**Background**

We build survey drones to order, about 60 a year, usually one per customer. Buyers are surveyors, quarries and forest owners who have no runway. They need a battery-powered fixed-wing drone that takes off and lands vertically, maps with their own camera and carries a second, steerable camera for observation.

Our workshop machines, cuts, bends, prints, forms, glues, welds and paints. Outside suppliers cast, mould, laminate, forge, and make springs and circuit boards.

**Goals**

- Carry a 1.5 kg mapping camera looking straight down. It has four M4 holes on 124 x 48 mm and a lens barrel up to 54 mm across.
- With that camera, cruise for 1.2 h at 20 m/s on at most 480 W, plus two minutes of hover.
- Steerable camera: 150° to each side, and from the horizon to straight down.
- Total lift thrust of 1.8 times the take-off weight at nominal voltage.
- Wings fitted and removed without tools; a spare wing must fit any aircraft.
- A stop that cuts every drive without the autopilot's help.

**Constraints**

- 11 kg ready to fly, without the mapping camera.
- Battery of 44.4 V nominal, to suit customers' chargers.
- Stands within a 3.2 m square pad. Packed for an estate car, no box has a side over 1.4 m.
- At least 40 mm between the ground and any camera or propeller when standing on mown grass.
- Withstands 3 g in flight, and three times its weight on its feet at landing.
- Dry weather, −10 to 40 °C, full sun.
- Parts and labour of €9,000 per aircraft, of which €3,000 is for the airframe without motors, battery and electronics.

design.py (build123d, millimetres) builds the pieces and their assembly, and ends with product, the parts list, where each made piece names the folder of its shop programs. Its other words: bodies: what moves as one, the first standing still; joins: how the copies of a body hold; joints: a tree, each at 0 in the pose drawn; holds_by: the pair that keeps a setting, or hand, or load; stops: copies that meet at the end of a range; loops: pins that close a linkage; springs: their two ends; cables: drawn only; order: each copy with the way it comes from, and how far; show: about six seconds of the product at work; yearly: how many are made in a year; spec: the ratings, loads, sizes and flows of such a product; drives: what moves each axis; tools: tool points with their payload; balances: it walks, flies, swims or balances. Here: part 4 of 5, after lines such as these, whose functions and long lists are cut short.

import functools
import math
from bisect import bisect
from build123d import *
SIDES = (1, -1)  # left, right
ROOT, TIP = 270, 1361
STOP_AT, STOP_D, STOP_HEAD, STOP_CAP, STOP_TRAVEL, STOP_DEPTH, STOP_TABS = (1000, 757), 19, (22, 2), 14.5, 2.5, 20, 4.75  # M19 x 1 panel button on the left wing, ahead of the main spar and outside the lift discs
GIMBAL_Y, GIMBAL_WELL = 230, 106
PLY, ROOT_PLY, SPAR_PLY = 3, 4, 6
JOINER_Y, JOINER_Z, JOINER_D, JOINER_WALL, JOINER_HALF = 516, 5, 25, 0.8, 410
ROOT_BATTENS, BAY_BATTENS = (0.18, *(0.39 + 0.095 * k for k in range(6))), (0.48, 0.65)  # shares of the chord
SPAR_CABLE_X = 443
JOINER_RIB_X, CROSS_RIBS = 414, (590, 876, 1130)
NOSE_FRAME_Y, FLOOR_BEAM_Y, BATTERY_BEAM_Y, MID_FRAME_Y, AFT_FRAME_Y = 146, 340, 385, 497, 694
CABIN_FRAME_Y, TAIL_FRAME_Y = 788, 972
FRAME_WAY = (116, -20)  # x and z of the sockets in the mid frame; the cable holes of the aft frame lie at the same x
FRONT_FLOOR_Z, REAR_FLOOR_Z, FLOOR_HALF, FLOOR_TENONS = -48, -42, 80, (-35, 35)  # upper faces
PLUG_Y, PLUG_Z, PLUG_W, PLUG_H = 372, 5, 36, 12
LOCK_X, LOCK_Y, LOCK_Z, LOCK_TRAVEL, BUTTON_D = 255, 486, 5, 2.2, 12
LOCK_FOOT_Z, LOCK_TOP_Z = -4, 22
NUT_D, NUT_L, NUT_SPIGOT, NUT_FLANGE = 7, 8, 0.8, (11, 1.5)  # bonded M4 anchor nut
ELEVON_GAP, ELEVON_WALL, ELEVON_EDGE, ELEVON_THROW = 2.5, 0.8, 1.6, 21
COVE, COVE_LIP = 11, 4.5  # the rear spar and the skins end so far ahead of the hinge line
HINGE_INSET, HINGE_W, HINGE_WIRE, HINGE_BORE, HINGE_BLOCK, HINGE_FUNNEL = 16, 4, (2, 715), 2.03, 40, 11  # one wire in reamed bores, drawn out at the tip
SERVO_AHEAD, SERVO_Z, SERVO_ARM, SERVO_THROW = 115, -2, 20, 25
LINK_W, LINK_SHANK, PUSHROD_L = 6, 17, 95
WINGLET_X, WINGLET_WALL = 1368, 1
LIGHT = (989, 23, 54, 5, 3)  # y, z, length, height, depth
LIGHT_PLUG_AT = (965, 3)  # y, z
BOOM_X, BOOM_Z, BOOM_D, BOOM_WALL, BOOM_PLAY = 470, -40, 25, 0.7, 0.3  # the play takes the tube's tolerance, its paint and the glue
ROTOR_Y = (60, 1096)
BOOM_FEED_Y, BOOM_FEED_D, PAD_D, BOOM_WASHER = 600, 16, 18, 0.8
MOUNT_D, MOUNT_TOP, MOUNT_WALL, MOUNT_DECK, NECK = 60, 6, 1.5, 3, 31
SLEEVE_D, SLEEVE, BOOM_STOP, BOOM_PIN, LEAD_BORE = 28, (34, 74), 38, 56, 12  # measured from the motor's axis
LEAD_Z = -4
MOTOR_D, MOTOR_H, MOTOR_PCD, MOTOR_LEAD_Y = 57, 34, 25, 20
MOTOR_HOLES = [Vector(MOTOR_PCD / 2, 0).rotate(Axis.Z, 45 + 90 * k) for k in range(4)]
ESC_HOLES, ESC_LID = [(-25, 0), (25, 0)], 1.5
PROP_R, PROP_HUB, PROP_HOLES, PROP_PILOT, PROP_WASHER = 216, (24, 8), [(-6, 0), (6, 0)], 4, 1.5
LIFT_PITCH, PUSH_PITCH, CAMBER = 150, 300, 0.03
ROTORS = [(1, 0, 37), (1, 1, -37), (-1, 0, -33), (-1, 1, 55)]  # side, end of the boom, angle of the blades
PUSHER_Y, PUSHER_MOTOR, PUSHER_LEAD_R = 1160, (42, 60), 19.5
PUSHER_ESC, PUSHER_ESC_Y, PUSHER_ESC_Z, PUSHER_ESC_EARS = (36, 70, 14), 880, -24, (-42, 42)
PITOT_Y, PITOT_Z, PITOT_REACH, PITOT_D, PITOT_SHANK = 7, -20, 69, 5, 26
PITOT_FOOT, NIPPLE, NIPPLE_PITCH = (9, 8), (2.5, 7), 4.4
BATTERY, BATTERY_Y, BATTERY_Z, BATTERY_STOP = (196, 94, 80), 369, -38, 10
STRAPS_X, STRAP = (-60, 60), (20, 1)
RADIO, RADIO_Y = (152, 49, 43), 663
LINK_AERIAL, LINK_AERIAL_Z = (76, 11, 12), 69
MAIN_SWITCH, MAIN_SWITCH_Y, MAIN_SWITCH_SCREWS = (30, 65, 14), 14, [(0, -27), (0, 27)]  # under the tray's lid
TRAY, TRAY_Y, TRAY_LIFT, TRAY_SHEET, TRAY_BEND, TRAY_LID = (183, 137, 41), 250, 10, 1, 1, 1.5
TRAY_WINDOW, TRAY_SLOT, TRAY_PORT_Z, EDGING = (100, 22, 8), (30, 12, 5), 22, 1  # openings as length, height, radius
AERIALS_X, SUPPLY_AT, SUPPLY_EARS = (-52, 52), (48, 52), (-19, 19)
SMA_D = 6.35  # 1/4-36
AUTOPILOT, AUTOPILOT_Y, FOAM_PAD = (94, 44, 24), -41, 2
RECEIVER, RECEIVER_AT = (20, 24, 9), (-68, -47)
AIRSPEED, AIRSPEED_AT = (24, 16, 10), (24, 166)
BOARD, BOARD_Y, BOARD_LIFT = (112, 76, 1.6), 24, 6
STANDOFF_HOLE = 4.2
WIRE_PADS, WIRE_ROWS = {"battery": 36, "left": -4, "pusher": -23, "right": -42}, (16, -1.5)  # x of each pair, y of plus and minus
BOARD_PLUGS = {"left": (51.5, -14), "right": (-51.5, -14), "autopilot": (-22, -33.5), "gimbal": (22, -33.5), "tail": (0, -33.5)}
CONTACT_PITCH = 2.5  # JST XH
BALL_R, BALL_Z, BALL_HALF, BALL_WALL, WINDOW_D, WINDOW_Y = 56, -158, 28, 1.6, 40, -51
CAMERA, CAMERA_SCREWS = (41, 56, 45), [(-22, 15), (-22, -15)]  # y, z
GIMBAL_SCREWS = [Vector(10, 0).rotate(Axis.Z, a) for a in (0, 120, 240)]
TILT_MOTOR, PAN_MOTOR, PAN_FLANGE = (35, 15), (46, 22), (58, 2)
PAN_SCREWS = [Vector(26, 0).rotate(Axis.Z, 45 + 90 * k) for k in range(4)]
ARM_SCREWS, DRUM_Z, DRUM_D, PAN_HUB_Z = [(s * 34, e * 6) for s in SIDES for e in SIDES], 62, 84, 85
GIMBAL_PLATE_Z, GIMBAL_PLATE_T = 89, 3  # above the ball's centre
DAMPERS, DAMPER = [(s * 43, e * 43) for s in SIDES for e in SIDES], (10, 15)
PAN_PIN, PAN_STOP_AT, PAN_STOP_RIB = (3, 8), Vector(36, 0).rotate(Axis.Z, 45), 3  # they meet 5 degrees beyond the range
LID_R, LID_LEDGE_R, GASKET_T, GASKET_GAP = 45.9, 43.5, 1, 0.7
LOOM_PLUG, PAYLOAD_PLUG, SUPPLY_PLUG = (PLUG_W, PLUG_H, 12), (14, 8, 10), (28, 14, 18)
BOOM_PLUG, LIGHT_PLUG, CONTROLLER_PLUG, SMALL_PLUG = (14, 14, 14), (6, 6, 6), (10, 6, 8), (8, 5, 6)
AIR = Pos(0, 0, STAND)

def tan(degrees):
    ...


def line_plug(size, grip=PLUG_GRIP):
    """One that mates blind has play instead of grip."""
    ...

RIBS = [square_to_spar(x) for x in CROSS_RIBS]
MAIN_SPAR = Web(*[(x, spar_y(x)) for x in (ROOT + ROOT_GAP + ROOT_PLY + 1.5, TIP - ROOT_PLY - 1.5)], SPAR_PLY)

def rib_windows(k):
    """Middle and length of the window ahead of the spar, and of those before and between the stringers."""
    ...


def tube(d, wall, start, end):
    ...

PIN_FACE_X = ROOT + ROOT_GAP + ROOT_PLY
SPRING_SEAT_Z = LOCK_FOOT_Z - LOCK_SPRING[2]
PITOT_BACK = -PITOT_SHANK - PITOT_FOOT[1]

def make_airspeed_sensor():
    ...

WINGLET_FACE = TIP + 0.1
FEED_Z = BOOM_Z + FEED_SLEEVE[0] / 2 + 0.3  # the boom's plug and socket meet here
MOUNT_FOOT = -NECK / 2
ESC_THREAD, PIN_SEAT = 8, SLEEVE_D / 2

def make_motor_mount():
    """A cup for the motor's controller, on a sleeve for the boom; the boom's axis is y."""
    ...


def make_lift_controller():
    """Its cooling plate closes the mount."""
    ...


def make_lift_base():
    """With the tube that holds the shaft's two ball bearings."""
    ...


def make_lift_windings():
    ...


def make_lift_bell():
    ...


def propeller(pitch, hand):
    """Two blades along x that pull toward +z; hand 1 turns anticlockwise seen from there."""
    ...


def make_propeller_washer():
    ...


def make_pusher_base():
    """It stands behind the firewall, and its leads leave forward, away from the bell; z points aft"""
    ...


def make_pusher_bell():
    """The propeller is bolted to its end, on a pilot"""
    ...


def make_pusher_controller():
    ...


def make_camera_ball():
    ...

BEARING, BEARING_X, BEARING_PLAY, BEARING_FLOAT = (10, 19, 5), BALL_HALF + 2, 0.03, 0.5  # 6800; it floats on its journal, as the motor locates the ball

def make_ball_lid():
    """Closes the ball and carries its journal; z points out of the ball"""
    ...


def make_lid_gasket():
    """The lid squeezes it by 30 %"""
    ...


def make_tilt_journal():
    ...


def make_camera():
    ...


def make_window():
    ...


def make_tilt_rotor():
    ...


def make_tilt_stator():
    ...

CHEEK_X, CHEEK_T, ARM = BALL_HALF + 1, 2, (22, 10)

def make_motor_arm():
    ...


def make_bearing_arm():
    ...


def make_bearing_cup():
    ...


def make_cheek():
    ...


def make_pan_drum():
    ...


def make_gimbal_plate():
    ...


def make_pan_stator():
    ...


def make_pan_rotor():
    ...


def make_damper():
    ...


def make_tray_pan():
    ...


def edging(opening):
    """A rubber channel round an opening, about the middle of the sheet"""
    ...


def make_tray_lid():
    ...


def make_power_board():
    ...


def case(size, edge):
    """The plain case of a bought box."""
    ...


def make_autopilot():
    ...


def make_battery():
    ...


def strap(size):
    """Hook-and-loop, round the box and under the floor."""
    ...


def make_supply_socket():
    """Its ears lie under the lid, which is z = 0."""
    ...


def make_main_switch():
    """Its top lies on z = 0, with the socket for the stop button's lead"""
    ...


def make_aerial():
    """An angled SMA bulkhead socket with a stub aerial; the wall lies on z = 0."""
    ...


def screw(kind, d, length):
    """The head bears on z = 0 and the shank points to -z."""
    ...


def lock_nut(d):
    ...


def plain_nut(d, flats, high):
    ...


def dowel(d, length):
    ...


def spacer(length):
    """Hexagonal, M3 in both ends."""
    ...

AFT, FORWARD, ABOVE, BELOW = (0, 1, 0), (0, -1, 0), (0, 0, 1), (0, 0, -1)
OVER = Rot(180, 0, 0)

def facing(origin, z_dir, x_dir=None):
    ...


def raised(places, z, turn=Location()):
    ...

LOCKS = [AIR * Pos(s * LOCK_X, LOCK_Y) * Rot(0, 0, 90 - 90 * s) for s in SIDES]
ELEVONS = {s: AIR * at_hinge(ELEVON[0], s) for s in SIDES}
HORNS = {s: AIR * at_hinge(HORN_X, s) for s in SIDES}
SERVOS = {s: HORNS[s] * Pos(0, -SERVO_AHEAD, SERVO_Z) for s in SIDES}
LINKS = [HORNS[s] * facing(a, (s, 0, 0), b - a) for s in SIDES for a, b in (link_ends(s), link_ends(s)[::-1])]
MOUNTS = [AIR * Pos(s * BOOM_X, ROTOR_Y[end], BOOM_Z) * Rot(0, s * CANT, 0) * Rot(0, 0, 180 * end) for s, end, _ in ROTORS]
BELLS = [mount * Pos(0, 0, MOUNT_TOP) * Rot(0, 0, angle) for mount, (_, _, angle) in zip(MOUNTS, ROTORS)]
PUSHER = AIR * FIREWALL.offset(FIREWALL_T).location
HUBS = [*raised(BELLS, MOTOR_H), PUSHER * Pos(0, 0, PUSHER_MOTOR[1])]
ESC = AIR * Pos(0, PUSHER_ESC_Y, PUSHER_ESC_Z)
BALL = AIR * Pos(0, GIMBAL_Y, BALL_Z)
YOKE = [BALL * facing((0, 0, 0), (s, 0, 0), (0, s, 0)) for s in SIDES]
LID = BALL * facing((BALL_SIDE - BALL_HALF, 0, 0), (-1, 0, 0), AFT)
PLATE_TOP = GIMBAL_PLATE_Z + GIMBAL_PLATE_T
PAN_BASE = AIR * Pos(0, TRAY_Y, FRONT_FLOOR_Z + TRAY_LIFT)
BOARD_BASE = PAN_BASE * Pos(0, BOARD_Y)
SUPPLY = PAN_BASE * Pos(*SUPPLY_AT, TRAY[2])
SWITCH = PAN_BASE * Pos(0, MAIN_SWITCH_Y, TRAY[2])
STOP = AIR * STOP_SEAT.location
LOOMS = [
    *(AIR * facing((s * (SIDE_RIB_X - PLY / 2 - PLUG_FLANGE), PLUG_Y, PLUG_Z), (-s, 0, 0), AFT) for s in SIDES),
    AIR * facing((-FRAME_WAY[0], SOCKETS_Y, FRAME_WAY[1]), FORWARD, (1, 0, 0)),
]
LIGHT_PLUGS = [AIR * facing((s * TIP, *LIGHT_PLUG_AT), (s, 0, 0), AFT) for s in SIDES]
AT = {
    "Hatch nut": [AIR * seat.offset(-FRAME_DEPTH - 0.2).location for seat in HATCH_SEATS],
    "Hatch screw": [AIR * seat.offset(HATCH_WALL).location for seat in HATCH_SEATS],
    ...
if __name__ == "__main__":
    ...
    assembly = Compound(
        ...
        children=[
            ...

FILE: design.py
            *[place * tube(9, 2.35, 0, BOOM_WASHER) for place in AT["Boom washer"]],  # Boom washer
            *[place * tube(9, 2.35, 0, BOOM_WASHER) for place in AT["Bolt washer"]],  # Bolt washer
            *[place * lock_nut(4) for place in AT["Boom nut"]],  # Boom nut
            *[place * make_motor_mount() for place in MOUNTS[::2]],  # Front mount
            *[place * make_motor_mount() for place in MOUNTS[1::2]],  # Rear mount
            *[place * screw("button", 3, 35) for place in AT["Mount screw"]],  # Mount screw
            *[place * lock_nut(3) for place in AT["Mount nut"]],  # Mount nut
            *[place * make_lift_base() for place in raised(MOUNTS, MOUNT_TOP)],  # Lift motor base
            *[place * make_lift_windings() for place in raised(MOUNTS, MOUNT_TOP)],  # Lift motor windings
            *[place * make_lift_bell() for place in BELLS],  # Lift motor bell
            *[place * screw("cap", 3, 8) for place in AT["Motor screw"]],  # Motor screw
            *[place * make_lift_controller() for place in raised(MOUNTS, MOUNT_FOOT)],  # Lift controller
            *[place * line_plug(CONTROLLER_PLUG) for place in AT["Controller plug"]],  # Controller plug
            *[place * screw("button", 3, 8) for place in AT["Controller screw"]],  # Controller screw
            *[HUBS[k] * propeller(LIFT_PITCH, -1) for k in (0, 3)],  # Clockwise propeller
            *[HUBS[k] * propeller(LIFT_PITCH, 1) for k in (1, 2)],  # Anticlockwise propeller
            HUBS[4] * Pos(0, 0, PROP_HUB[1]) * OVER * propeller(PUSH_PITCH, -1),  # Pusher propeller-1
            *[place * make_propeller_washer() for place in AT["Propeller washer"]],  # Propeller washer
            *[place * screw("cap", 3, 14) for place in AT["Propeller screw"]],  # Propeller screw
            PUSHER * make_pusher_base(),  # Pusher motor base-1
            PUSHER * make_pusher_bell(),  # Pusher motor bell-1
            *[place * screw("cap", 3, 8) for place in AT["Firewall screw"]],  # Firewall screw
            *[place * screw("cap", 3, 8) for place in AT["Pusher screw"]],  # Pusher screw
            ESC * make_pusher_controller(),  # Pusher controller-1
            *[place * tube(4, 0.5, -5, 0) for place in AT["Tail insert"]],  # Tail insert
            *[place * screw("cap", 3, 6) for place in AT["Tail screw"]],  # Tail screw
            BALL * make_camera_ball(),  # Camera ball-1
            BALL * make_camera(),  # Camera-1
            *[place * screw("cap", 2.5, 8) for place in AT["Camera screw"]],  # Camera screw
            BALL * facing((0, WINDOW_Y + 0.1, 0), FORWARD) * make_window(),  # Window-1
            LID * make_ball_lid(),  # Ball lid-1
            LID * Pos(0, 0, -GASKET_GAP) * make_lid_gasket(),  # Lid gasket-1
            LID * make_tilt_journal(),  # Tilt journal-1
            *[place * screw("tapping", 2.2, 6.5) for place in AT["Ball lid screw"]],  # Ball lid screw
            YOKE[0] * Pos(0, 0, BALL_HALF) * make_tilt_rotor(),  # Tilt rotor-1
            YOKE[0] * Pos(0, 0, BALL_HALF) * make_tilt_stator(),  # Tilt stator-1
            *[place * screw("cap", 2.5, 6) for place in AT["Tilt rotor screw"]],  # Tilt rotor screw
            *[place * screw("cap", 2.5, 6) for place in AT["Tilt stator screw"]],  # Tilt stator screw
            YOKE[0] * make_motor_arm(),  # Motor arm-1
            YOKE[1] * make_bearing_arm(),  # Bearing arm-1
            YOKE[1] * Pos(0, 0, CHEEK_X) * make_bearing_cup(),  # Bearing cup-1
            YOKE[1] * Pos(0, 0, BEARING_X) * tube(12.9, (12.9 - BEARING[0]) / 2, 0, BEARING[2]),  # Inner ring-1
            YOKE[1] * Pos(0, 0, BEARING_X) * tube(BEARING[1], (BEARING[1] - 13.4) / 2, 0, BEARING[2]),  # Outer ring-1
            *[place * make_cheek() for place in YOKE],  # Cheek
            *[place * screw("tapping", 2.2, 6.5) for place in AT["Cheek screw"]],  # Cheek screw
            BALL * make_pan_drum(),  # Pan drum-1
            *[place * screw("tapping", 2.2, 9.5) for place in AT["Arm screw"]],  # Arm screw
            BALL * Pos(0, 0, PLATE_TOP) * make_pan_rotor(),  # Pan rotor-1
            BALL * Pos(0, 0, PLATE_TOP) * make_pan_stator(),  # Pan stator-1
            *[place * screw("cap", 2.5, 6) for place in AT["Drum screw"]],  # Drum screw
            BALL * Pos(0, 0, GIMBAL_PLATE_Z) * make_gimbal_plate(),  # Gimbal plate-1
            *[place * dowel(*PAN_PIN) for place in AT["Pan stop"]],  # Pan stop
            *[place * screw("cap", 2.5, 5) for place in AT["Pan stator screw"]],  # Pan stator screw
            *[place * make_damper() for place in AT["Damper"]],  # Damper
            *[place * screw("button", 3, 6) for place in AT["Damper screw"]],  # Damper screw
            *[place * lock_nut(3) for place in AT["Damper nut"]],  # Damper nut
            *[place * spacer(TRAY_LIFT) for place in AT["Tray foot"]],  # Tray foot
            *[place * screw("button", 3, 8) for place in AT["Floor screw"]],  # Floor screw
            PAN_BASE * make_tray_pan(),  # Tray pan-1
            *[place * edging(TRAY_WINDOW) for place in AT["Window edging"]],  # Window edging
            *[place * edging(TRAY_SLOT) for place in AT["Slot edging"]],  # Slot edging
            *[place * screw("cap", 3, 5) for place in AT["Tray screw"]],  # Tray screw
            *[place * spacer(TRAY[2] - TRAY_SHEET) for place in AT["Tray post"]],  # Tray post
            *[place * screw("button", 3, 6) for place in AT["Post screw"]],  # Post screw
            PAN_BASE * Pos(0, 0, TRAY[2]) * make_tray_lid(),  # Tray lid-1
            *[place * screw("button", 3, 6) for place in AT["Tray lid screw"]],  # Tray lid screw
            *[place * tube(STANDOFF_HOLE, 0.6, 0, BOARD_LIFT) for place in AT["Board standoff"]],  # Board standoff
            BOARD_BASE * Pos(0, 0, BOARD_LIFT) * make_power_board(),  # Power board-1
            *[place * screw("button", 3, 6) for place in AT["Board screw"]],  # Board screw
            SUPPLY * make_supply_socket(),  # Supply socket-1
            *[place * screw("button", 2.5, 6) for place in AT["Socket screw"]],  # Socket screw
            SWITCH * make_main_switch(),  # Main switch-1
            *[place * screw("button", 2.5, 6) for place in AT["Switch screw"]],  # Switch screw
            SWITCH * line_plug(SMALL_PLUG),  # Button plug-1
            *[place * make_aerial() for place in AT["Aerial"]],  # Aerial
            *[place * plain_nut(SMA_D, 8, 2) for place in AT["Aerial nut"]],  # Aerial nut
            PAN_BASE * Pos(0, AUTOPILOT_Y, TRAY_SHEET) * case((*AUTOPILOT[:2], FOAM_PAD), 0.3),  # Foam pad-1
            PAN_BASE * Pos(0, AUTOPILOT_Y, TRAY_SHEET + FOAM_PAD) * make_autopilot(),  # Autopilot-1
            PAN_BASE * Pos(*RECEIVER_AT, TRAY_SHEET) * case(RECEIVER, 1),  # Receiver-1
            AIR * Pos(*AIRSPEED_AT, FRONT_FLOOR_Z) * make_airspeed_sensor(),  # Airspeed sensor-1
            AIR * Pos(0, MID_FRAME_Y + (PLY + LINK_AERIAL[1]) / 2, LINK_AERIAL_Z) * case(LINK_AERIAL, 1.5),  # Link aerial-1
            AIR * Pos(0, RADIO_Y, REAR_FLOOR_Z) * case(RADIO, 2),  # Radio-1
            AIR * Pos(0, RADIO_Y, REAR_FLOOR_Z) * strap(RADIO),  # Radio strap-1
            AIR * Pos(0, BATTERY_Y, BATTERY_Z) * make_battery(),  # Battery-1
            *[AIR * Pos(x, BATTERY_Y, BATTERY_Z) * strap(BATTERY) for x in STRAPS_X],  # Battery strap
            SUPPLY * Pos(0, 0, SUPPLY_PLUG[2] / 2) * line_plug(SUPPLY_PLUG),  # Battery plug-1
        ]
    )


# ---------------------------------------------------------------- the pieces
WHITE, BLACK, GREY = "#e4e4e6", "#1c1c1e", "#3a3b3e"


def made(material, finish, *names, **more):
    return {name: {"folder": name.lower().replace(" ", "_"), "material": material, "finish": finish, **more} for name in names}


def both_hands(*names):
    return [f"{side} {name}" for name in names for side in ("Left", "Right")]


def standard(size, *names, finish="blackened steel"):
    return {name: {"bought": size, "finish": finish} for name in names}


def unit(name, grams, material, finish, threads=()):
    return {"bought": name, "grams": grams, "material": material, "finish": finish, **({"threads": list(threads)} if threads else {})}


def thread(d, start, end, male=False):
    return {"male": male, "d": d, "pitch": {2.5: 0.45, 3: 0.5, 4: 0.7, SMA_D: 0.706, STOP_D: 1}[d], "from": list(start), "to": list(end)}


def tapped(d, spots, z0, z1):
    return [thread(d, (*tuple(spot)[:2], z0), (*tuple(spot)[:2], z1)) for spot in spots]


ALLOY = "aluminium 6061-T6"
# A 17 x 6 propeller gives 65 N at 7,900 rpm and takes 1.55 N m; in hover with the payload a front rotor gives 36 N and takes 0.85 N m.
LIFT_MOTOR = "brushless outrunner motor 5018, 220 rpm/V, 44 V 36 A, two ball bearings"
# The 17 x 12 propeller gives 40 N at 6,100 rpm, which is full throttle, and takes 1.4 N m.
PUSHER_UNIT = "brushless outrunner motor 4260 with propeller flange, 160 rpm/V, 44 V 24 A, two ball bearings"
STOP_UNIT = "panel push button 19 mm, latching, flush, short body 20 mm deep, 2 A"
WING_CONTACTS = "2 power contacts 80 A, 2 coaxial and 12 signal contacts"
BOOM_CONTACTS = "4 power contacts 40 A and 2 signal contacts"
SERVO_UNIT = "digital wing servo 15 mm, 7.4 V 2 A, steel gears 300:1, ball bearings, Hall sensor, O-ring case"
TILT_UNIT = "gimbal motor 35 mm with hollow shaft, magnetic encoder and driver, 12 V 1 A"
PAN_UNIT = "gimbal motor 46 mm with hollow shaft, magnetic encoder and driver, 12 V 1.2 A"
BALL_LINK = "ball link M2.5 with 5.5 mm ball"
SPACER = "hexagon standoff M3 x {}, female-female, 5.5 across flats, aluminium"
MOUNT_THREADS = tapped(3, ESC_HOLES, MOUNT_FOOT, MOUNT_FOOT + ESC_THREAD)
PAN_FOOT = PAN_HUB_Z - PLATE_TOP

PIECES = {
    **made("ASA", f"{WHITE} paint", "Upper shell", "Lower shell", "Main hatch", *both_hands("upper skin", "lower skin")),
    **made("ASA", f"{GREY} paint", "Hatch frame"),
    **made("ASA", f"{WHITE} plastic", *both_hands("wing strip")),
    **made("PA12", f"{WHITE} paint", "Rear hatch", "Tail cone", "Camera ball", "Ball lid", "Cheek", "Pan drum", *both_hands("scoop", "winglet", "inner elevon", "outer elevon", "servo cover")),
    **made("PA12", f"{BLACK} plastic", "Rear ledge", "Port frame", "Tail block", "Nose block", "Lock housing", "Lock button", "Hinge bracket", "Elevon horn", "Motor arm", "Bearing arm"),
    **made("PA12", f"{BLACK} plastic", "Tail ring", "Stop plate", *both_hands("leg block", "boom rib", "servo frame", "antenna ring", "nose strip", "tail strip")),
    **made("plywood", f"{BLACK} paint", "Nose frame", "Floor beam", "Mid frame", "Aft frame", "Cabin frame", "Tail frame", "Front floor", "Rear floor", "Side rib", "Body rib"),
    **made("plywood", f"{BLACK} paint", "Battery beam", "Battery floor", "Spar doubler", "Front stringer", "Rear stringer"),
    **made("plywood", f"{BLACK} paint", "Rear spar", "Root rib", "Joiner rib", "Inner rib", "Middle rib", "Outer rib", "Tip rib", "Inner riblet", "Outer riblet"),
    **made("spruce", f"{BLACK} paint", "Main spar", "Root batten", "Bay batten"),
    **made("acrylic", "clear", "Port pane"),
    **made("foam", f"{GREY} foam", "Lid gasket"),
    **made("aluminium 7075-T6", "black anodised aluminium", "Joiner", "Main leg", "Tail leg"),
    **made(ALLOY, "aluminium", "Joiner socket", "Root pin", "Root bush", "Feed sleeve", "Pitot cone", "Tilt journal", "Bearing cup"),
    **made(ALLOY, "aluminium", "Hatch nut", "Winglet nut", "Stud nut", "Payload nut", folder="anchor_nut", threads=tapped(4, [(0, 0)], NUT_SPIGOT, NUT_SPIGOT - NUT_L)),
    **made(ALLOY, f"{WHITE} paint", "Saddle", *both_hands("boom")),
    **made(ALLOY, "#b5161c anodised", "Front mount", folder="motor_mount", threads=MOUNT_THREADS),
    **made(ALLOY, f"{GREY} anodised", "Rear mount", folder="motor_mount", threads=MOUNT_THREADS),
    **made(ALLOY, "black anodised aluminium", "Firewall", "Propeller washer", "Gimbal plate"),
    **made("aluminium 5052-H32", "black anodised aluminium", "Tray pan", "Tray lid"),
    **made("stainless steel 304", "stainless steel", "Lock pin", "Lock plate", "Lock spring", "Hinge wire"),
    **made("FR4", "green", "Power board"),
    "Lift motor base": unit(LIFT_MOTOR, 45, "aluminium", f"{GREY} paint", tapped(3, MOTOR_HOLES, 0, 6)),
    "Lift motor windings": unit(LIFT_MOTOR, 130, "copper", "copper"),
    "Lift motor bell": unit(LIFT_MOTOR, 85, "aluminium", f"{GREY} paint", tapped(3, PROP_HOLES, MOTOR_H, MOTOR_H - 6)),
    "Lift controller": unit("round brushless speed controller, potted on a cooling plate, 12S 50 A, with sockets for supply and motor", 42, "aluminium", f"{BLACK} paint"),
    "Clockwise propeller": unit("carbon propeller 17 x 6, clockwise", 32, "carbon fibre", f"{BLACK} plastic"),
    "Anticlockwise propeller": unit("carbon propeller 17 x 6, anticlockwise", 32, "carbon fibre", f"{BLACK} plastic"),
    "Pusher propeller": unit("carbon pusher propeller 17 x 12", 40, "carbon fibre", f"{BLACK} plastic"),
    "Pusher motor base": unit(PUSHER_UNIT, 175, "aluminium", f"{GREY} paint", tapped(3, MOTOR_HOLES, 0, 7)),
    "Pusher motor bell": unit(PUSHER_UNIT, 105, "steel", f"{GREY} paint", tapped(3, PROP_HOLES, PUSHER_MOTOR[1], PUSHER_MOTOR[1] - 6)),
    "Pusher controller": unit("brushless speed controller with heat sink, 12S 60 A", 68, "aluminium", f"{BLACK} paint"),
    "Servo": unit(SERVO_UNIT, 36, "aluminium", f"{BLACK} paint"),
    "Servo arm": unit(SERVO_UNIT, 4, "aluminium", "aluminium"),
    "Link socket": unit(BALL_LINK, 0.6, "PA6", f"{BLACK} plastic", [thread(2.5, (LINK_SHANK, 0, 0), (7, 0, 0))]),
    "Link ball": unit(BALL_LINK, 0.6, "brass", "brass"),
    "Root plug": unit(f"blind-mate plug, {WING_CONTACTS}", 12, "PBT", f"{BLACK} plastic"),
    "Root socket": unit(f"blind-mate socket, {WING_CONTACTS}", 12, "PBT", f"{BLACK} plastic"),
    "Loom plug": unit(f"keyed plug, {WING_CONTACTS}", 12, "PBT", f"{BLACK} plastic"),
    "Loom socket": unit(f"keyed panel socket, {WING_CONTACTS}", 11, "PBT", f"{BLACK} plastic"),
    "Boom plug": unit(f"round blind-mate plug, {BOOM_CONTACTS}", 5, "PBT", f"{BLACK} plastic"),
    "Boom socket": unit(f"round blind-mate socket, {BOOM_CONTACTS}", 5, "PBT", f"{BLACK} plastic"),
    "Controller plug": unit("keyed plug, 3 contacts 40 A peak", 1.5, "PA6", "yellow plastic"),
    "Light plug": unit("round blind-mate plug, 2 contacts 1 A", 0.4, "PBT", f"{BLACK} plastic"),

    "Light socket": unit("round blind-mate socket, 2 contacts 1 A", 0.4, "PBT", f"{BLACK} plastic"),
    "Servo plug": unit("keyed plug, 3 contacts 3 A", 0.5, "PA6", f"{BLACK} plastic"),
    "Button plug": unit("keyed plug, 3 contacts 3 A", 0.5, "PA6", f"{BLACK} plastic"),
    "Payload socket": unit("keyed panel socket, 3 contacts 3 A", 1.5, "PA6", f"{BLACK} plastic"),
    "Pitot tube": unit("pitot-static probe 5 mm with two hose nipples", 8, "aluminium", "stainless steel"),
    "Mooring stud": unit("ball stud M4 with 8 mm ball", 1.6, "aluminium", f"{GREY} anodised", [thread(4, (0, 0, 0), (0, 0, -6), True)]),
    "Elevon cap": unit("blanking plug for a 6 mm hole", 0.1, "PA6", f"{BLACK} plastic"),
    "Satellite antenna": unit("active satellite navigation antenna 30 mm with compass, 5 V", 16, "ceramic", f"{GREY} plastic"),
    "Tip light": unit("LED position light strip, 12 V 1 W", 2, "PC", f"{GREY} plastic"),
    "Camera": unit("zoom camera block with inertial sensor, 12 V 3 W", 140, "aluminium", f"{BLACK} paint", [thread(2.5, (CAMERA[0] / 2, *spot), (CAMERA[0] / 2 - 5, *spot)) for spot in CAMERA_SCREWS]),
    "Window": unit("coated optical window 40 x 2", 6, "glass", "#101418 plastic"),
    "Tilt rotor": unit(TILT_UNIT, 20, "aluminium", f"{BLACK} paint", tapped(2.5, GIMBAL_SCREWS, 0, 3.6)),
    "Tilt stator": unit(TILT_UNIT, 28, "aluminium", f"{BLACK} paint", tapped(2.5, GIMBAL_SCREWS, TILT_MOTOR[1], TILT_MOTOR[1] - 5)),
    "Pan rotor": unit(PAN_UNIT, 40, "aluminium", f"{BLACK} paint", tapped(2.5, GIMBAL_SCREWS, PAN_FOOT, PAN_FOOT + 5)),
    "Pan stator": unit(PAN_UNIT, 62, "aluminium", "#8a8c90 paint"),
    "Damper": unit("silicone vibration mount 10 x 15, M3 male and female", 2.5, "silicone", "#d8d8d8 rubber", [thread(3, (0, 0, 0), (0, 0, 5)), thread(3, (0, 0, DAMPER[1]), (0, 0, DAMPER[1] + 8), True)]),
    "Foot cap": unit("rubber end cap for flat bar 20 x 5", 2, "EPDM", "black rubber"),
    "Window edging": unit("rubber edge trim for 1 mm sheet, 230 long", 1.5, "EPDM", "black rubber"),
    "Slot edging": unit("rubber edge trim for 1 mm sheet, 75 long", 0.5, "EPDM", "black rubber"),
    "Tray foot": unit(SPACER.format(TRAY_LIFT), 0.6, "aluminium", f"{BLACK} paint", [thread(3, (0, 0, z), (0, 0, TRAY_LIFT / 2)) for z in (0, TRAY_LIFT)]),
    "Tray post": unit(SPACER.format(40), 2.5, "aluminium", f"{BLACK} paint", [thread(3, (0, 0, 0), (0, 0, 8)), thread(3, (0, 0, 40), (0, 0, 32))]),
    "Autopilot": unit("autopilot with inertial sensors, barometer and two satellite receivers, 5 V 4 W", 75, "aluminium", f"{BLACK} paint"),
    "Foam pad": unit("double-sided damping foam 2 mm", 2, "foam", f"{GREY} foam"),
    "Receiver": unit("remote control receiver, 5 V 0.5 W", 8, "ABS", f"{BLACK} plastic"),
    "Aerial": unit("2.4 GHz stub aerial on an angled SMA bulkhead socket", 6, "brass", "brass", [thread(SMA_D, (0, 0, 0), (0, 0, -4), True)]),
    "Aerial nut": unit("SMA nut 1/4-36", 0.5, "brass", "brass", [thread(SMA_D, (0, 0, 0), (0, 0, 2))]),
    "Airspeed sensor": unit("differential pressure airspeed sensor, 5 V", 6, "ABS", f"{BLACK} plastic"),
    "Stop button": unit(STOP_UNIT, 12, "stainless steel 304", "blackened steel", [thread(STOP_D, (0, 0, 0), (0, 0, -10), True)]),
    "Stop cap": unit(STOP_UNIT, 3.6, "stainless steel 304", "blackened steel"),
    "Stop nut": unit("panel nut M19 x 1", 4.2, "brass", "nickel", [thread(STOP_D, (0, 0, 0), (0, 0, 3))]),
    "Main switch": unit("solid-state main switch with precharge and button input, 70 V 200 A", 75, "aluminium", f"{BLACK} paint", tapped(2.5, MAIN_SWITCH_SCREWS, 0, -6)),
    "Link aerial": unit("2.4 GHz bar aerial with coaxial lead", 14, "ABS", f"{BLACK} plastic"),
    "Radio": unit("video and data radio, 12 V 10 W", 220, "aluminium", f"{BLACK} paint"),
    "Battery": unit("lithium-ion pack 12S, 44.4 V 16 Ah, 180 A peak, with protection board, fuse and thermistor", 3200, "ABS", f"{BLACK} plastic"),
    "Battery strap": {**unit("hook-and-loop strap 20 mm", 7, "webbing", "black webbing"), "flexible": True},
    "Radio strap": {**unit("hook-and-loop strap 20 mm, short", 4, "webbing", "black webbing"), "flexible": True},
    "Supply socket": unit("keyed panel socket with 8 mm contacts, 110 A, 180 A peak", 16, "PA6", "yellow plastic", tapped(2.5, [(x, 0) for x in SUPPLY_EARS], 0, -5)),
    "Battery plug": unit("keyed anti-spark plug with 8 mm contacts, 110 A, 180 A peak", 15, "PA6", "yellow plastic"),
    **standard("BEARING 6800", "Inner ring", "Outer ring", finish="steel"),
    **standard("ISO2338 3x8", "Pan stop", finish="stainless steel"),
    **standard("ISO2338 3x16", "Lock stop", finish="stainless steel"),
    **standard(f"ROD M2.5x{PUSHROD_L}", "Pushrod", finish="stainless steel"),
    **standard("INSERT M3x5", "Rear hatch insert", "Tail insert", "Firewall insert", finish="brass"),
    **standard("INSERT M5x9.5", "Leg insert", finish="brass"),
    **standard("STANDOFF M3x6", "Board standoff", finish="zinc steel"),
    **standard("TAPPING 2.2x6.5", "Antenna screw", "Cover screw", "Servo screw", "Ball lid screw", "Cheek screw", "Cone screw"),
    **standard("TAPPING 2.2x9.5", "Arm screw"),
    **standard("TAPPING 2.2x16", "Horn screw"),
    **standard("ISO4762 M2.5x5", "Pan stator screw"),
    **standard("ISO4762 M2.5x6", "Tilt rotor screw", "Tilt stator screw", "Drum screw"),
    **standard("ISO4762 M2.5x8", "Camera screw"),
    **standard("ISO4762 M2.5x14", "Link screw"),
    **standard("ISO4762 M3x5", "Tray screw"),
    **standard("ISO4762 M3x6", "Tail screw"),
    **standard("ISO4762 M3x8", "Motor screw", "Pusher screw", "Firewall screw"),
    **standard("ISO4762 M3x14", "Propeller screw"),
    **standard("ISO4762 M4x16", "Winglet screw"),
    **standard("ISO4762 M4x65", "Rear boom bolt"),
    **standard("ISO4762 M4x80", "Front boom bolt"),
    **standard("ISO4762 M5x14", "Leg screw"),
    **standard("ISO7380 M2.5x6", "Socket screw", "Switch screw"),
    **standard("ISO7380 M3x6", "Rear hatch screw", "Damper screw", "Post screw", "Tray lid screw", "Board screw"),
    **standard("ISO7380 M3x8", "Controller screw", "Floor screw"),
    **standard("ISO7380 M3x35", "Mount screw"),
    **standard("ISO7380 M4x10", "Hatch screw"),
    **standard("ISO7089 M4", "Boom washer", "Bolt washer", finish="stainless steel"),
    **standard("ISO4032 M2.5", "Rod nut", finish="stainless steel"),
    **standard("ISO10511 M2.5", "Link nut", finish="stainless steel"),
    **standard("ISO10511 M3", "Damper nut", "Mount nut", finish="stainless steel"),
    **standard("ISO10511 M4", "Boom nut", finish="stainless steel"),
}
PIECES["Gimbal plate"]["threads"] = tapped(2.5, PAN_SCREWS, 0, GIMBAL_PLATE_T)


# ---------------------------------------------------------------- joins, joints and the order of assembly
def listed(vector):
    return [round(value, 5) for value in vector]


def axis_of(place):
    return Plane(place).z_dir


def copies(name, k=0, each=None):
    """The k-th run of `each` copies, or all of them."""
    each = each or len(AT[name])
    return [f"{name}-{k * each + n + 1}" for n in range(each)]


def put(names, way=ABOVE, travel=60, **more):
    return {"put": [names] if isinstance(names, str) else names, "from": listed(way), "travel": travel, **more}


def along_axis(name, k=0, each=None, travel=20, way=1):
    """Each copy comes in along its own axis."""
    return [put(copy, axis_of(AT[name][int(copy.split("-")[1]) - 1]) * way, travel) for copy in copies(name, k, each)]


def group(name, steps, way=ABOVE, travel=60, **more):
    """Built aside, then put in."""
    return [{"group": name, "steps": steps}, {"put": [f"@{name}"], **more} if "path" in more else put(f"@{name}", way, travel, **more)]


def fitted(steps):
    return [copy for step in steps for copy in (fitted(step["steps"]) if "group" in step else step["put"]) if not copy.startswith("@")]


def joined(how, first, *others):
    return [[first, other, how] for other in others]


def hinge(name, on, moves, place, span=None):
    return {"name": name, "type": "hinge", "on": on, "moves": moves, "at": listed(place.position), "axis": listed(axis_of(place)), **({"range": list(span)} if span else {})}


def drive(joint, fixed, moving, rated, peak, speed):
    return {"joint": joint, "by": [fixed, moving], "rated": rated, "peak": peak, "speed": speed, "brake": False}


PROPELLERS = ["Clockwise propeller-1", "Anticlockwise propeller-1", "Anticlockwise propeller-2", "Clockwise propeller-2", "Pusher propeller-1"]
ROTOR_NAMES = [f"{'left' if s > 0 else 'right'} {'rear' if end else 'front'} rotor" for s, end, _ in ROTORS]


def propeller_steps(n):
    return [put(PROPELLERS[n], axis_of(HUBS[n]), 20), *along_axis("Propeller washer", n, 1), *along_axis("Propeller screw", n, 2)]


def mount_name(n):
    return f"{'Rear' if ROTORS[n][1] else 'Front'} mount-{n // 2 + 1}"


def lift_unit(n):
    """The mount of rotor n is bonded and pinned on its boom, over the cable's end; the controller is plugged in before it closes the cup."""
    up = axis_of(MOUNTS[n])
    return [
        put(mount_name(n), AFT if ROTORS[n][1] else FORWARD),
        *along_axis("Mount screw", n, 1, 40),
        *along_axis("Mount nut", n, 1),
        put([f"Lift motor {part}-{n + 1}" for part in ("base", "windings", "bell")], up),
        *along_axis("Motor screw", n, 4, 30),
        *group(f"controller {n + 1}", [put(f"Lift controller-{n + 1}"), *along_axis("Controller plug", n, 2)], -up, 25),
        *along_axis("Controller screw", n, 2),
    ]


def wing(k):
    """The left (0) or right (1) wing with its lock, elevon and boom."""
    s, side = SIDES[k], ("left", "right")[k]
    one, handed = lambda name: f"{name}-{k + 1}", lambda name: f"{side.title()} {name}-1"
    out, inward, spanwise = (s, 0, 0), (-s, 0, 0), axis_of(AT["Servo"][k])
    brackets, balls, sockets, saddles = (copies(name, k, each) for name, each in (("Hinge bracket", 3), ("Link ball", 2), ("Link socket", 2), ("Saddle", 2)))
    root_fittings = [*copies("Root pin", k, 2), one("Lock pin"), one("Root plug")]
    ribs = [one("Joiner rib"), handed("boom rib"), one("Inner rib"), one("Middle rib"), one("Outer rib")]
    riblets, stringers = [one("Inner riblet"), one("Outer riblet")], [one("Front stringer"), one("Rear stringer")]
    lower_battens = [*copies("Root batten", 2 * k, len(ROOT_BATTENS)), *copies("Bay batten", k, len(BAY_BATTENS))]
    upper_battens = copies("Root batten", 2 * k + 1, len(ROOT_BATTENS))
    caps = copies("Elevon cap") if s < 0 else []
    stop_plate = ["Stop plate-1"] if s > 0 else []
    stop_steps = [put(stop_plate, BELOW), put(["Stop button-1", "Stop cap-1"], axis_of(STOP), 45), *along_axis("Stop nut", travel=45)] if s > 0 else []
    elevon_steps = [
        put(handed("inner elevon")),
        put(handed("outer elevon"), spanwise, 25),
        *(put(cap, axis_of(AT["Elevon cap"][0]), 10) for cap in caps),
        put(one("Elevon horn"), BELOW, 20),
        *along_axis("Horn screw", k, 2),
    ]
    rod = axis_of(AT["Pushrod"][k])
    boom_steps = [
        put(handed("boom")),
        put(one("Feed sleeve"), AFT, 520),
        put(saddles[0], FORWARD, 450),
        put(saddles[1], AFT, 450),
        put(one("Boom plug"), travel=20),
        *lift_unit(2 * k),
        *lift_unit(2 * k + 1),
    ]
    steps = [
        put(handed("lower skin")),
        put(handed("wing strip")),
        put(handed("servo frame")),
        put(lower_battens),
        put(one("Main spar")),
        put(one("Spar doubler")),
        put(one("Rear spar")),
        *group(f"{side} root", [put(one("Root rib")), put(root_fittings, out, 45)], inward, 30),
        put(ribs),
        put(stringers),
        put(one("Joiner socket"), inward, 160),
        *along_axis("Boom socket", k, 1),
        put(riblets),
        put(brackets, AFT, 10),
        *group(f"{side} tip", [put(one("Tip rib")), *along_axis("Winglet nut", k, 2, way=-1), *along_axis("Light socket", k, 1)], out, 30),
        *group(f"{side} top", [put(handed("upper skin")), put(upper_battens, BELOW), put(handed("antenna ring"), BELOW), *along_axis("Antenna screw", k, 4), *along_axis("Satellite antenna", k, 1, way=-1), *stop_steps]),
        *group(f"{side} flap", elevon_steps, path=[listed(Plane(ELEVONS[s]).y_dir * COVE_LIP), [0, 0, -50]]),
        *along_axis("Hinge wire", k, 1, HINGE_WIRE[1] + 5),
        *group(f"{side} servo unit", [put(handed("servo cover")), put([one("Servo"), one("Servo arm")]), *along_axis("Servo screw", k, 2), *along_axis("Servo plug", k, 1, 8)], BELOW),
        *along_axis("Cover screw", k, 4),
        *group(f"{side} link", [put(one("Pushrod")), *along_axis("Rod nut", k, 2, 15, -1), put([sockets[0], balls[0]], rod, 15), put([sockets[1], balls[1]], -rod, 15)], BELOW, 20),
        *along_axis("Link screw", k, 2),
        *along_axis("Link nut", k, 2, 8),
        *group(f"{side} fin", [put(handed("winglet")), *along_axis("Light plug", k, 1, way=-1)], out, 30),
        *along_axis("Winglet screw", k, 2),
        *along_axis("Tip light", k, 1),
        *group(f"{side} boom", boom_steps, BELOW),
        *along_axis("Bolt washer", k, 2, 30),
        put([one("Front boom bolt"), one("Rear boom bolt")], ABOVE, 100),
        *along_axis("Boom washer", k, 2),
        *along_axis("Boom nut", k, 2),
        *propeller_steps(2 * k),
        *propeller_steps(2 * k + 1),
    ]
    link = lambda end: [f"Link {part}-{2 * k + end + 1}" for part in ("ball", "screw", "nut")]
    moving = {
        f"{side} servo arm": [one("Servo arm"), *link(0)],
        f"{side} pushrod": [one("Pushrod"), *sockets, *copies("Rod nut", k, 2)],
        f"{side} elevon": [*fitted(elevon_steps), *link(1)],
        **{ROTOR_NAMES[n]: [f"Lift motor bell-{n + 1}", *fitted(propeller_steps(n))] for n in (2 * k, 2 * k + 1)},
        **({"stop cap": ["Stop cap-1"]} if s > 0 else {}),
    }
    name, lock = f"{side} wing", [one("Lock plate"), one("Lock button")]
    structure = [one("Main spar"), one("Spar doubler"), one("Rear spar"), one("Root rib"), one("Tip rib"), handed("wing strip"), *ribs, *riblets]
    return {
        "bodies": {name: [copy for copy in fitted(steps) if not any(copy in body for body in moving.values())], f"{side} lock": lock, **moving},
        "joins": [
            *joined("glue", handed("lower skin"), handed("upper skin"), handed("servo frame"), *structure, *lower_battens),
            *joined("glue", handed("upper skin"), *structure, *stringers, *upper_battens, *stop_plate),
            *joined("glue", one("Main spar"), one("Spar doubler"), one("Root rib"), one("Tip rib"), *ribs),
            *joined("glue", one("Rear spar"), one("Tip rib"), ribs[0], *ribs[2:]),
            *(join for stringer in stringers for join in joined("glue", stringer, *ribs[2:])),
            *joined("glue", one("Spar doubler"), *ribs[:2]),
            *joined("glue", one("Root rib"), one("Joiner socket"), *root_fittings),
            *joined("glue", one("Joiner rib"), one("Joiner socket")),
            *joined("glue", one("Tip rib"), one("Light socket"), *copies("Winglet nut", k, 2)),
            *joined("glue", one("Rear spar"), *brackets),
            *joined("glue", handed("antenna ring"), one("Satellite antenna")),
            *joined("glue", handed("winglet"), one("Tip light"), one("Light plug")),
            *joined("glue", handed("outer elevon"), handed("inner elevon"), *caps),
            *joined("glue", handed("boom"), *saddles, one("Feed sleeve"), mount_name(2 * k), mount_name(2 * k + 1)),
            *joined("glue", one("Feed sleeve"), one("Boom plug")),
            *joined("glue", handed("boom rib"), one("Boom socket")),
            *joined("press", one("Servo"), one("Servo plug")),
            *(join for n in (2 * k, 2 * k + 1) for join in joined("press", f"Lift controller-{n + 1}", *copies("Controller plug", n, 2))),
            *joined("glue", one("Body rib"), one("Lock housing"), one("Root socket"), *copies("Root bush", k, 2), "Joiner-1", handed("leg block"), "Upper shell-1", "Lower shell-1"),
            *joined("glue", one("Side rib"), one("Loom socket"), "Floor beam-1", "Battery beam-1", "Mid frame-1", "Aft frame-1", "Joiner-1", handed("leg block"), "Upper shell-1", "Lower shell-1"),
            *joined("glue", handed("leg block"), "Upper shell-1", "Lower shell-1"),
            *joined("glue", handed("scoop"), "Upper shell-1"),
            *joined("glue", one("Lock housing"), one("Lock stop")),
            *joined("glue", *lock),
            *joined("press", handed("leg block"), *copies("Leg insert", k, 2)),
        ],
        "joints": [
            {"name": f"{side} lock", "type": "slide", "on": "body", "moves": f"{side} lock", "at": listed(LOCKS[k].position), "axis": ABOVE, "range": [-LOCK_TRAVEL, 0]},
            {"name": name, "type": "slide", "on": "body", "moves": name, "at": listed(AT["Joiner socket"][k].position), "axis": out, "range": [0, 180], "comes_out": True, "after": {f"{side} lock": -LOCK_TRAVEL}, "holds_by": [one("Lock plate"), one("Lock pin")]},
            hinge(f"{side} servo", name, f"{side} servo arm", AT["Servo"][k], (-SERVO_THROW, SERVO_THROW)),
            hinge(f"{side} pushrod", f"{side} servo arm", f"{side} pushrod", LINKS[2 * k]),
            hinge(f"{side} elevon", name, f"{side} elevon", HORNS[s] * facing((0, 0, 0), out), (-ELEVON_THROW, ELEVON_THROW)),
            *(hinge(ROTOR_NAMES[n], name, ROTOR_NAMES[n], BELLS[n]) for n in (2 * k, 2 * k + 1)),
        ],
        "loops": [
            {"between": [f"{side} pushrod", f"{side} elevon"], "at": listed(LINKS[2 * k + 1].position), "axis": listed(spanwise)},
        ],
        "stops": [{"joint": f"{side} lock", "at": at, "between": [one("Lock plate"), one("Lock stop")]} for at in (-LOCK_TRAVEL, 0)],
        "springs": [{"copy": one("Lock spring"), **{end: [body, listed((LOCKS[k] * Pos(0, 0, z)).position)] for end, body, z in (("from", "body", SPRING_SEAT_Z), ("to", f"{side} lock", LOCK_FOOT_Z))}}],
        "drives": [
            drive(f"{side} servo", one("Servo"), one("Servo arm"), 1.0, 1.5, 400),
            *(drive(ROTOR_NAMES[n], f"Lift motor base-{n + 1}", f"Lift motor bell-{n + 1}", 0.95, 1.55, 47400) for n in (2 * k, 2 * k + 1)),
        ],
        "order": group(name, steps, out, 180, aside={copy: [0, 0, -LOCK_TRAVEL] for copy in lock}),
    }


def root_steps(k):
    """The body's root rib with its lock and socket, and the leg block that it closes in."""
    s, side = SIDES[k], ("Left", "Right")[k]
    lock = [put(f"Lock housing-{k + 1}"), put(f"Lock spring-{k + 1}"), put(f"Lock plate-{k + 1}"), *along_axis("Lock stop", k, 1, 25)]
    rib = [put(f"Body rib-{k + 1}"), *group(f"lock {k + 1}", lock, (-s, 0, 0), 20), *along_axis("Root socket", k, 1, way=-1), *along_axis("Root bush", k, 2, way=-1)]
    return [
        put(f"Side rib-{k + 1}", (s, 0, 0), 280),
        *along_axis("Loom socket", k, 1),
        *group(f"leg block {k + 1}", [put(f"{side} leg block-1"), *along_axis("Leg insert", k, 2)], (s, 0, 0), 20),
        *group(f"root rib {k + 1}", rib, (s, 0, 0), 20),
    ]


def of_wings(key):
    return [entry for one in WINGS for entry in one[key]]


WINGS = [wing(k) for k in (0, 1)]
FRAMES = ["Battery beam-1", "Cabin frame-1", "Tail frame-1", "Nose block-1"]
STRIPS = [f"{name}-1" for name in both_hands("nose strip", "tail strip")]
BALL_STEPS = [
    put("Camera ball-1"),
    put("Window-1", FORWARD, 10),
    put(["Tilt rotor-1", "Tilt stator-1"], (1, 0, 0), 20),
    *along_axis("Tilt rotor screw", travel=60),
    {"put": ["Camera-1"], "path": [[0, 6.5, 0], [-70, 0, 0]]},
    *along_axis("Camera screw"),
    put("Lid gasket-1", (-1, 0, 0), 10),
    *group("lid", [put("Ball lid-1"), put("Tilt journal-1", (1, 0, 0), 15)], (-1, 0, 0), 15),
    *along_axis("Ball lid screw"),
]
YOKE_STEPS = [
    *BALL_STEPS,
    put("Motor arm-1", (1, 0, 0), 25),
    *along_axis("Tilt stator screw"),
    *group("bearing side", [put("Bearing arm-1"), put("Bearing cup-1", (-1, 0, 0), 10), put(["Inner ring-1", "Outer ring-1"], (1, 0, 0), 10)], (-1, 0, 0), 15),
    put("Cheek-1", (1, 0, 0), 30),
    put("Cheek-2", (-1, 0, 0), 30),
    *along_axis("Cheek screw"),
]
PAN_STEPS = [
    put("Gimbal plate-1"),
    *along_axis("Pan stop"),
    put(["Pan stator-1", "Pan rotor-1"], ABOVE, 20),
    *along_axis("Pan stator screw", travel=30),
    put("Pan drum-1", BELOW, 30),
    *along_axis("Drum screw", travel=30),
    *group("yoke", YOKE_STEPS, BELOW, 20),
    *along_axis("Arm screw", travel=50),
]
TRAY_STEPS = [
    put("Tray pan-1"),
    *along_axis("Board standoff", way=-1),
    put("Power board-1"),
    *along_axis("Board screw", travel=50),
    *along_axis("Window edging"),
    *along_axis("Slot edging"),
    *along_axis("Aerial"),
    *along_axis("Aerial nut", travel=6),
    put("Foam pad-1"),
    put(["Autopilot-1", "Receiver-1"]),
    put(copies("Tray post")),
    *along_axis("Post screw"),
    *group("tray top", [put("Tray lid-1"), put(["Supply socket-1", "Main switch-1"], BELOW, 20), *along_axis("Socket screw"), *along_axis("Switch screw")]),
    *along_axis("Tray lid screw"),
]
CABIN_STEPS = [
    put("Mid frame-1"),
    *along_axis("Loom socket", 2, 1),
    *along_axis("Payload socket"),
    *group("deck", [put("Battery floor-1"), *along_axis("Payload nut", way=-1)], FORWARD, 10),
    put("Rear floor-1", AFT, 10),
    put("Aft frame-1", AFT, 10),
]
PUSHER_STEPS = [put("Firewall-1"), put(["Pusher motor base-1", "Pusher motor bell-1"], AFT, 20), *along_axis("Pusher screw")]
ORDER = [
    put("Lower shell-1"),
    *(put(strip, travel=120) for strip in STRIPS),
    *group("ring", [put("Tail ring-1"), *along_axis("Firewall insert")]),
    put("Port frame-1", travel=120),
    put("Port pane-1", travel=120),
    put(FRAMES, travel=150),
    put("Pitot cone-1", FORWARD, 40),
    {"put": ["Pitot tube-1"], "path": [[0, 110, 0], [0, 0, 60]]},
    *group("floor", [put("Front floor-1"), put(copies("Tray foot")), *along_axis("Floor screw"), put(copies("Damper"), BELOW), *along_axis("Damper nut"), put("Airspeed sensor-1"), put("Nose frame-1", FORWARD, 10), put("Floor beam-1", AFT, 10)], travel=170),
    *group("skeleton", [*CABIN_STEPS, *root_steps(0), *root_steps(1), put("Joiner-1", (1, 0, 0), 700)], travel=170),
    *group("tail", [put("Tail block-1"), *along_axis("Leg insert", 2, 2), *along_axis("Tail insert")], travel=120),
    *group("top", [put("Upper shell-1"), put(["Hatch frame-1", "Rear ledge-1"], BELOW, 120), *along_axis("Hatch nut", way=-1), *along_axis("Stud nut", way=-1), *along_axis("Rear hatch insert")], travel=120),
    put("Left scoop-1", (1, 0, 0), 30),
    put("Right scoop-1", (-1, 0, 0), 30),
    put(copies("Lock button", each=2), travel=20),
    *along_axis("Mooring stud"),
    put([*copies("Main leg", each=2), "Tail leg-1"], BELOW, 20),
    *along_axis("Leg screw"),
    *along_axis("Foot cap", way=-1),
    *group("pusher unit", PUSHER_STEPS, AFT, 30),
    *along_axis("Firewall screw", travel=70),
    put("Tail cone-1", AFT, 80),
    *along_axis("Cone screw"),
    put("Pusher controller-1", travel=90),
    *along_axis("Tail screw", travel=90),
    *group("gimbal", PAN_STEPS, BELOW, 50),
    *along_axis("Damper screw", travel=130),
    *group("tray", TRAY_STEPS, path=[[0, 0, 3], [0, 143, 0], [0, 0, 160]]),
    *along_axis("Tray screw", travel=150),
    *({"put": [f"Loom plug-{k + 1}"], "path": [[-s * 60, 0, 0], [0, 0, 120]]} for k, s in enumerate(SIDES)),
    {"put": ["Loom plug-3"], "path": [[0, -45, 0], [50, 0, 0], [0, 0, 140]]},
    {"put": ["Link aerial-1"], "path": [[0, 40, 0], [0, 0, 40]]},
    {"put": ["Radio-1"], "path": [[0, -80, 0], [0, 0, 140]]},
    {"put": ["Radio strap-1"], "in_place": "tied"},
    put("Battery-1", travel=140),
    {"put": copies("Battery strap", each=2), "in_place": "tied"},
    put(["Battery plug-1", "Button plug-1"], travel=120),
    put("Main hatch-1"),
    put("Rear hatch-1"),
    *along_axis("Hatch screw"),
    *along_axis("Rear hatch screw"),
    *propeller_steps(4),
    *of_wings("order"),
]
TILTING = [*(copy for copy in fitted(BALL_STEPS) if copy != "Tilt stator-1"), "Inner ring-1"]
PANNING = [*(copy for copy in fitted(YOKE_STEPS) if copy not in TILTING), "Pan drum-1", "Pan rotor-1", *copies("Drum screw"), *copies("Arm screw")]
# The straps close by hook and loop
# Foam pad, autopilot, receiver, airspeed sensor and link aerial stick on double-sided tape and peel off
# Every machine screw without a lock nut, but for those of the hatches, goes in with medium thread locker, which has no join here
# Before the skins close, the fittings of the wing joint are bonded against a jig that stands for the other half, so any wing fits any body.
# Saddles and mounts are bonded to the boom in a jig that sets the rotors' lean; the cross screw only secures a mount.
JOINS = [
    *joined("glue", "Lower shell-1", "Upper shell-1", "Port frame-1", "Nose frame-1", "Floor beam-1", "Mid frame-1", "Aft frame-1", "Tail block-1", "Tail ring-1", *FRAMES, *STRIPS),
    *joined("glue", "Upper shell-1", "Hatch frame-1", "Rear ledge-1", "Aft frame-1", "Nose frame-1", "Cabin frame-1", "Tail frame-1", "Tail ring-1", *STRIPS, *copies("Stud nut")),
    *joined("glue", "Hatch frame-1", "Mid frame-1", *copies("Hatch nut")),
    *joined("glue", "Port frame-1", "Port pane-1"),
    *joined("glue", "Front floor-1", "Nose frame-1", "Floor beam-1", "Airspeed sensor-1"),
    *joined("glue", "Battery floor-1", "Floor beam-1", "Battery beam-1", "Mid frame-1", *copies("Payload nut")),
    *joined("glue", "Rear floor-1", "Mid frame-1", "Aft frame-1"),
    *joined("glue", "Mid frame-1", "Link aerial-1", "Loom socket-3", "Payload socket-1"),
    *([strut, cap, "glue"] for strut, cap in zip([*copies("Main leg", each=2), "Tail leg-1"], copies("Foot cap"))),
    *joined("glue", "Pitot cone-1", "Nose block-1", "Pitot tube-1"),
    *joined("press", "Rear ledge-1", *copies("Rear hatch insert")),
    *joined("press", "Tail block-1", *copies("Leg insert", 2, 2), *copies("Tail insert")),
    *joined("press", "Tray pan-1", *copies("Board standoff")),
    *joined("press", "Supply socket-1", "Battery plug-1"),
    *joined("press", "Main switch-1", "Button plug-1"),
    *([f"Loom socket-{n}", f"Loom plug-{n}", "press"] for n in (1, 2, 3)),
    *joined("press", "Tail ring-1", *copies("Firewall insert")),
    *joined("press", "Gimbal plate-1", "Pan stop-1"),
    *joined("glue", "Tray pan-1", "Foam pad-1", "Receiver-1"),
    *joined("glue", "Foam pad-1", "Autopilot-1"),
    *joined("tie", "Radio strap-1", "Radio-1", "Rear floor-1"),
    *(join for band in copies("Battery strap", each=2) for join in joined("tie", band, "Battery-1", "Battery floor-1")),
    *joined("glue", "Camera ball-1", "Window-1"),
    *joined("glue", "Ball lid-1", "Tilt journal-1"),
    *joined("glue", "Bearing cup-1", "Bearing arm-1", "Outer ring-1"),
    *of_wings("joins"),
]


# ---------------------------------------------------------------- cables
def cable(d, colour, *way):
    """Through points of the aircraft, with a bend at each; a name among them is the body that carries those after it."""
    points, body = [], "body"
    for entry in way:
        if isinstance(entry, str):
            body = entry
        else:
            points.append((body, Vector(entry) + AIR.position))
    runs = [b - a for (_, a), (_, b) in zip(points, points[1:])]
    through = [(*points[0], runs[0])]
    for k, (body, corner) in enumerate(points[1:-1]):
        before, after = runs[k], runs[k + 1]
        cut = min(5 * d * tan(before.get_angle(after) / 2) + 1, before.length * (0.48 if k else 0.95), after.length * (0.48 if k < len(runs) - 2 else 0.95))
        through += [(body, corner - before.normalized() * cut, before), (body, corner + after.normalized() * cut, after)]
    through.append((*points[-1], runs[-1]))
    return {"d": d, "finish": f"{colour} rubber", "through": [[body, listed(point), listed(way.normalized())] for body, point, way in through]}


def spot(place, *point):
    return (place * Pos(*point)).position - AIR.position


def shifted(way, by):
    return [entry if isinstance(entry, str) else Vector(entry) + by for entry in way]


def on_tray(*point):
    return spot(PAN_BASE, *point)


def on_board(x, y, z=0):
    return spot(BOARD_BASE, x, y, BOARD_LIFT + BOARD[2] + z)


def on_autopilot(s, y, z=0):
    return on_tray(s * 33, AUTOPILOT_Y + y, TRAY_SHEET + FOAM_PAD + AUTOPILOT[2] / 2 - 3 + z)


def in_ball(*point):
    return spot(BALL, *point)


POLES = [("red", 1, WIRE_ROWS[0]), ("black", -1, WIRE_ROWS[1])]
PLUG_BACK = 8


def wing_cables(k):
    s, side = SIDES[k], ("left", "right")[k]
    body, at = f"{side} wing", lambda x, y, z: (s * x, y, z)
    window = lambda n, which: rib_windows(n)[which][0]
    rib = lambda n, which, z=0: at(*tuple(RIBS[n].spot(window(n, which)))[:2], RIBS[n].middle(window(n, which)) + z)
    slot = lambda along, across: at(*tuple(MAIN_SPAR.spot(MAIN_SPAR.along(x=SPAR_CABLE_X) + along) + MAIN_SPAR.way.rotate(Axis.Z, 90) * across)[:2], JOINER_Z)
    plug = lambda y, z=0: (body, at(PIN_FACE_X + PLUG_BACK, PLUG_Y + y, PLUG_Z + z), at(PIN_FACE_X + 30, PLUG_Y + y, PLUG_Z + z))
    loom = lambda pin, out: spot(LOOMS[k], pin, 0, out)
    px, (ax, ay), deep = WIRE_PADS[side], BOARD_PLUGS[side], LOOM_PLUG[2]
    leads = [  # diameter, colour, contact, y in the tray's window, and the way there
        *((5, colour, 9 + 4 * e, 20 + 4 * e, [on_board(px, y), on_board(px, y, 15), on_tray(s * 70, 20 + 4 * e, 23)]) for colour, e, y in POLES),
        (3, "grey", -4, 6, [on_board(ax, ay), on_board(ax, ay, 16)]),
        (4, "black", -12, -14, [on_autopilot(s, 13), on_autopilot(s, 13, 13)]),
    ]
    cables = []
    for d, colour, pin, y, way in leads:
        turn = loom(pin, deep + 18 + pin / 2)
        cables += [
            cable(d, colour, *way, on_tray(turn.X, y, 24), turn, loom(pin, deep)),
            cable(d, colour, loom(pin, -deep), at(ROOT - ROOT_PLY - PLUG_BACK, PLUG_Y + pin, PLUG_Z)),
        ]
    for end, e in enumerate(SIDES):
        n, x = 2 * k + end, BOOM_X + 3.2 * e
        in_mount = lambda *point: spot(MOUNTS[n], *point)
        supply, motor = (lambda out, place=place: spot(place, 0, 0, CONTROLLER_PLUG[2] + out) for place in AT["Controller plug"][2 * n : 2 * n + 2])
        feed = [at(x - 23, BOOM_FEED_Y - 32 - 4 * e, 7), at(x, BOOM_FEED_Y, 7), at(x, BOOM_FEED_Y, FEED_Z + BOOM_PLUG[2])]
        into_boom = [at(BOOM_X, BOOM_FEED_Y - 3.2 * e, z) for z in (FEED_Z - 7, BOOM_Z - 4)]
        boom_run = [at(BOOM_X + 6.5 * e, BOOM_FEED_Y - 60 * e, BOOM_Z), at(BOOM_X + 6.5 * e, ROTOR_Y[end] + e * (BOOM_PIN + 2), BOOM_Z - 1), in_mount(0, BOOM_STOP - 2, LEAD_Z), in_mount(0, 24, LEAD_Z)]
        cables += [
            cable(6, "black", *plug(9 - 4 * e), at(JOINER_RIB_X + 4, 440 - 3.5 * e, 5), slot(3.2 * e - 3, -26), slot(3.2 * e - 3, 22), *feed),
            cable(6, "black", body, *into_boom, *boom_run, supply(5), supply(0)),
            cable(4, "black", body, motor(0), motor(11), in_mount(-2, MOTOR_LEAD_Y, MOUNT_TOP)),
        ]
    forward = lambda e: [*plug(-12, 2 * e), at(JOINER_RIB_X, 424, 5 + 2 * e), at(BOOM_X, 440, 5 + 2 * e), rib(0, 0, 2 * e)]
    servo = lambda out: spot(AT["Servo plug"][k], 0, 0, SMALL_PLUG[2] + out)
    slack = [spot(SERVOS[s], -s * u, v, 3) for u, v in ((150, -18), (110, 45), (75, -32))]
    servo_lead = [*plug(-4), at(JOINER_RIB_X + 6, 430, 5), slot(8, -26), slot(8, 22), at(BOOM_X, 566, 5), rib(0, 1), *slack, servo(12), servo(0)]
    light = lambda out: spot(LIGHT_PLUGS[k], 0, 0, out)
    if s > 0:  # from the main switch to the stop button, under the tip light's lead
        tab = lambda e, out: spot(STOP, e * STOP_TABS, 0, -STOP_DEPTH - out)
        to_stop = shifted([*forward(0), rib(1, 0, -3)], (0, -4, 0))
        cables += [
            cable(2, "black", spot(SWITCH, 0, 0, SMALL_PLUG[2]), spot(SWITCH, 0, 0, 18), (104, 236, 14), (124, 340, 14), loom(-16, deep + 7), loom(-16, deep)),
            cable(2, "black", loom(-16, -deep), at(ROOT - ROOT_PLY - PLUG_BACK, PLUG_Y - 16, PLUG_Z)),
            *(cable(1.2, colour, *shifted(to_stop, (0, 0, -0.8 * e)), tab(e, 6 + e), tab(e, 0)) for colour, e, _ in POLES),
        ]
    return [
        *cables,
        *(cable(1.2, colour, *shifted(servo_lead, (0, 0, z))) for colour, z in (("white", 1.3), ("red", 0), ("black", -1.3))),
        cable(2.5, "black", *forward(1), spot(AT["Satellite antenna"][k], 0, 0, -4) - Vector(s * 15, 0, 0)),
        cable(1.5, "white", *forward(-1), rib(1, 0), rib(2, 0), at(TIP - 70, LIGHT_PLUG_AT[0] - 45, LIGHT_PLUG_AT[1]), light(-16), light(-LIGHT_PLUG[2])),
        cable(1.5, "white", body, light(LIGHT_PLUG[2]), light(LIGHT_PLUG[2] + 4), at(WINGLET_X + 1.5, *LIGHT[:2]), at(WINGLET_FACE, *LIGHT[:2])),
    ]


def tail_contact(dx, dz, out):
    return spot(LOOMS[2], dx, 0, out) + (0, 0, 0.6 * dz)


def aft_run(dx, dz):
    """From the tray's right window past the battery's end, to the plug at the mid frame."""
    x, y, z = -FRAME_WAY[0] + dx, 39 + dx, FRAME_WAY[1] + 4 + dz
    return [on_tray(-66, y, TRAY_PORT_Z + dz), (x, TRAY_Y + y, z), (x, MID_FRAME_Y - 70, z), tail_contact(dx, dz, 30), tail_contact(dx, dz, LOOM_PLUG[2])]


def from_tail_socket(dx, dz):
    return [tail_contact(dx, dz, -LOOM_PLUG[2]), tail_contact(dx, dz, -30)]


def tail_run(dx, dz):
    x, front = -FRAME_WAY[0] + dx, PUSHER_ESC_Y - PUSHER_ESC[1] / 2
    way = [(x, AFT_FRAME_Y - 30, dz), (x, AFT_FRAME_Y + 14, dz), (-40 + dx, CABIN_FRAME_Y, -8 + dz), (2.6 * dx, front - 25, PUSHER_ESC_Z + 9), (2.6 * dx, front, PUSHER_ESC_Z + 9)]
    return [*from_tail_socket(dx, dz), *way]


def hose(e):
    """Total or static pressure, from the probe to the sensor."""
    x, y, z, back = e * NIPPLE_PITCH / 2, AIRSPEED_AT[1] + e * NIPPLE_PITCH / 2, FRONT_FLOOR_Z + AIRSPEED[2] / 2, PITOT_Y - PITOT_BACK
    return cable(4, "clear", (x, back, PITOT_Z), (x, 70 - x, PITOT_Z), (72 + x, NOSE_FRAME_Y - 25, -10), (72 + x, NOSE_FRAME_Y + 14, -14), (60 + x, y, z), (AIRSPEED_AT[0] + AIRSPEED[0] / 2, y, z))

ARM_BORE_X = ARM_SCREWS[0][0] + 1
TO_GIMBAL = [on_board(*BOARD_PLUGS["gimbal"], 24), on_tray(0, -60, 31), on_tray(0, -65, TRAY_PORT_Z), on_tray(0, -78, TRAY_PORT_Z), in_ball(0, TRAY_Y - 78 - GIMBAL_Y, 117.5)]
THROUGH_YOKE = [in_ball(0, 0, 117.5), in_ball(0, 0, PLATE_TOP), "yoke", *(in_ball(x, 0, z) for x, z in ((0, DRUM_Z + 11), (ARM_BORE_X, DRUM_Z + 11), (ARM_BORE_X, 27), (47.5, 22)))]
SWITCH_IN, SWITCH_OUT = (spot(SWITCH, MAIN_SWITCH[0] / 2, y, -MAIN_SWITCH[2] / 2) for y in (22, -22))


def gimbal_contact(pin, aside=0):
    """Out of the board's gimbal plug of five contacts: 1 is +12 V, 2 is ground, 5 is video."""
    x, y = BOARD_PLUGS["gimbal"]
    return [on_board(x + (pin - 3) * CONTACT_PITCH, y + aside, z) for z in (0, 12)]
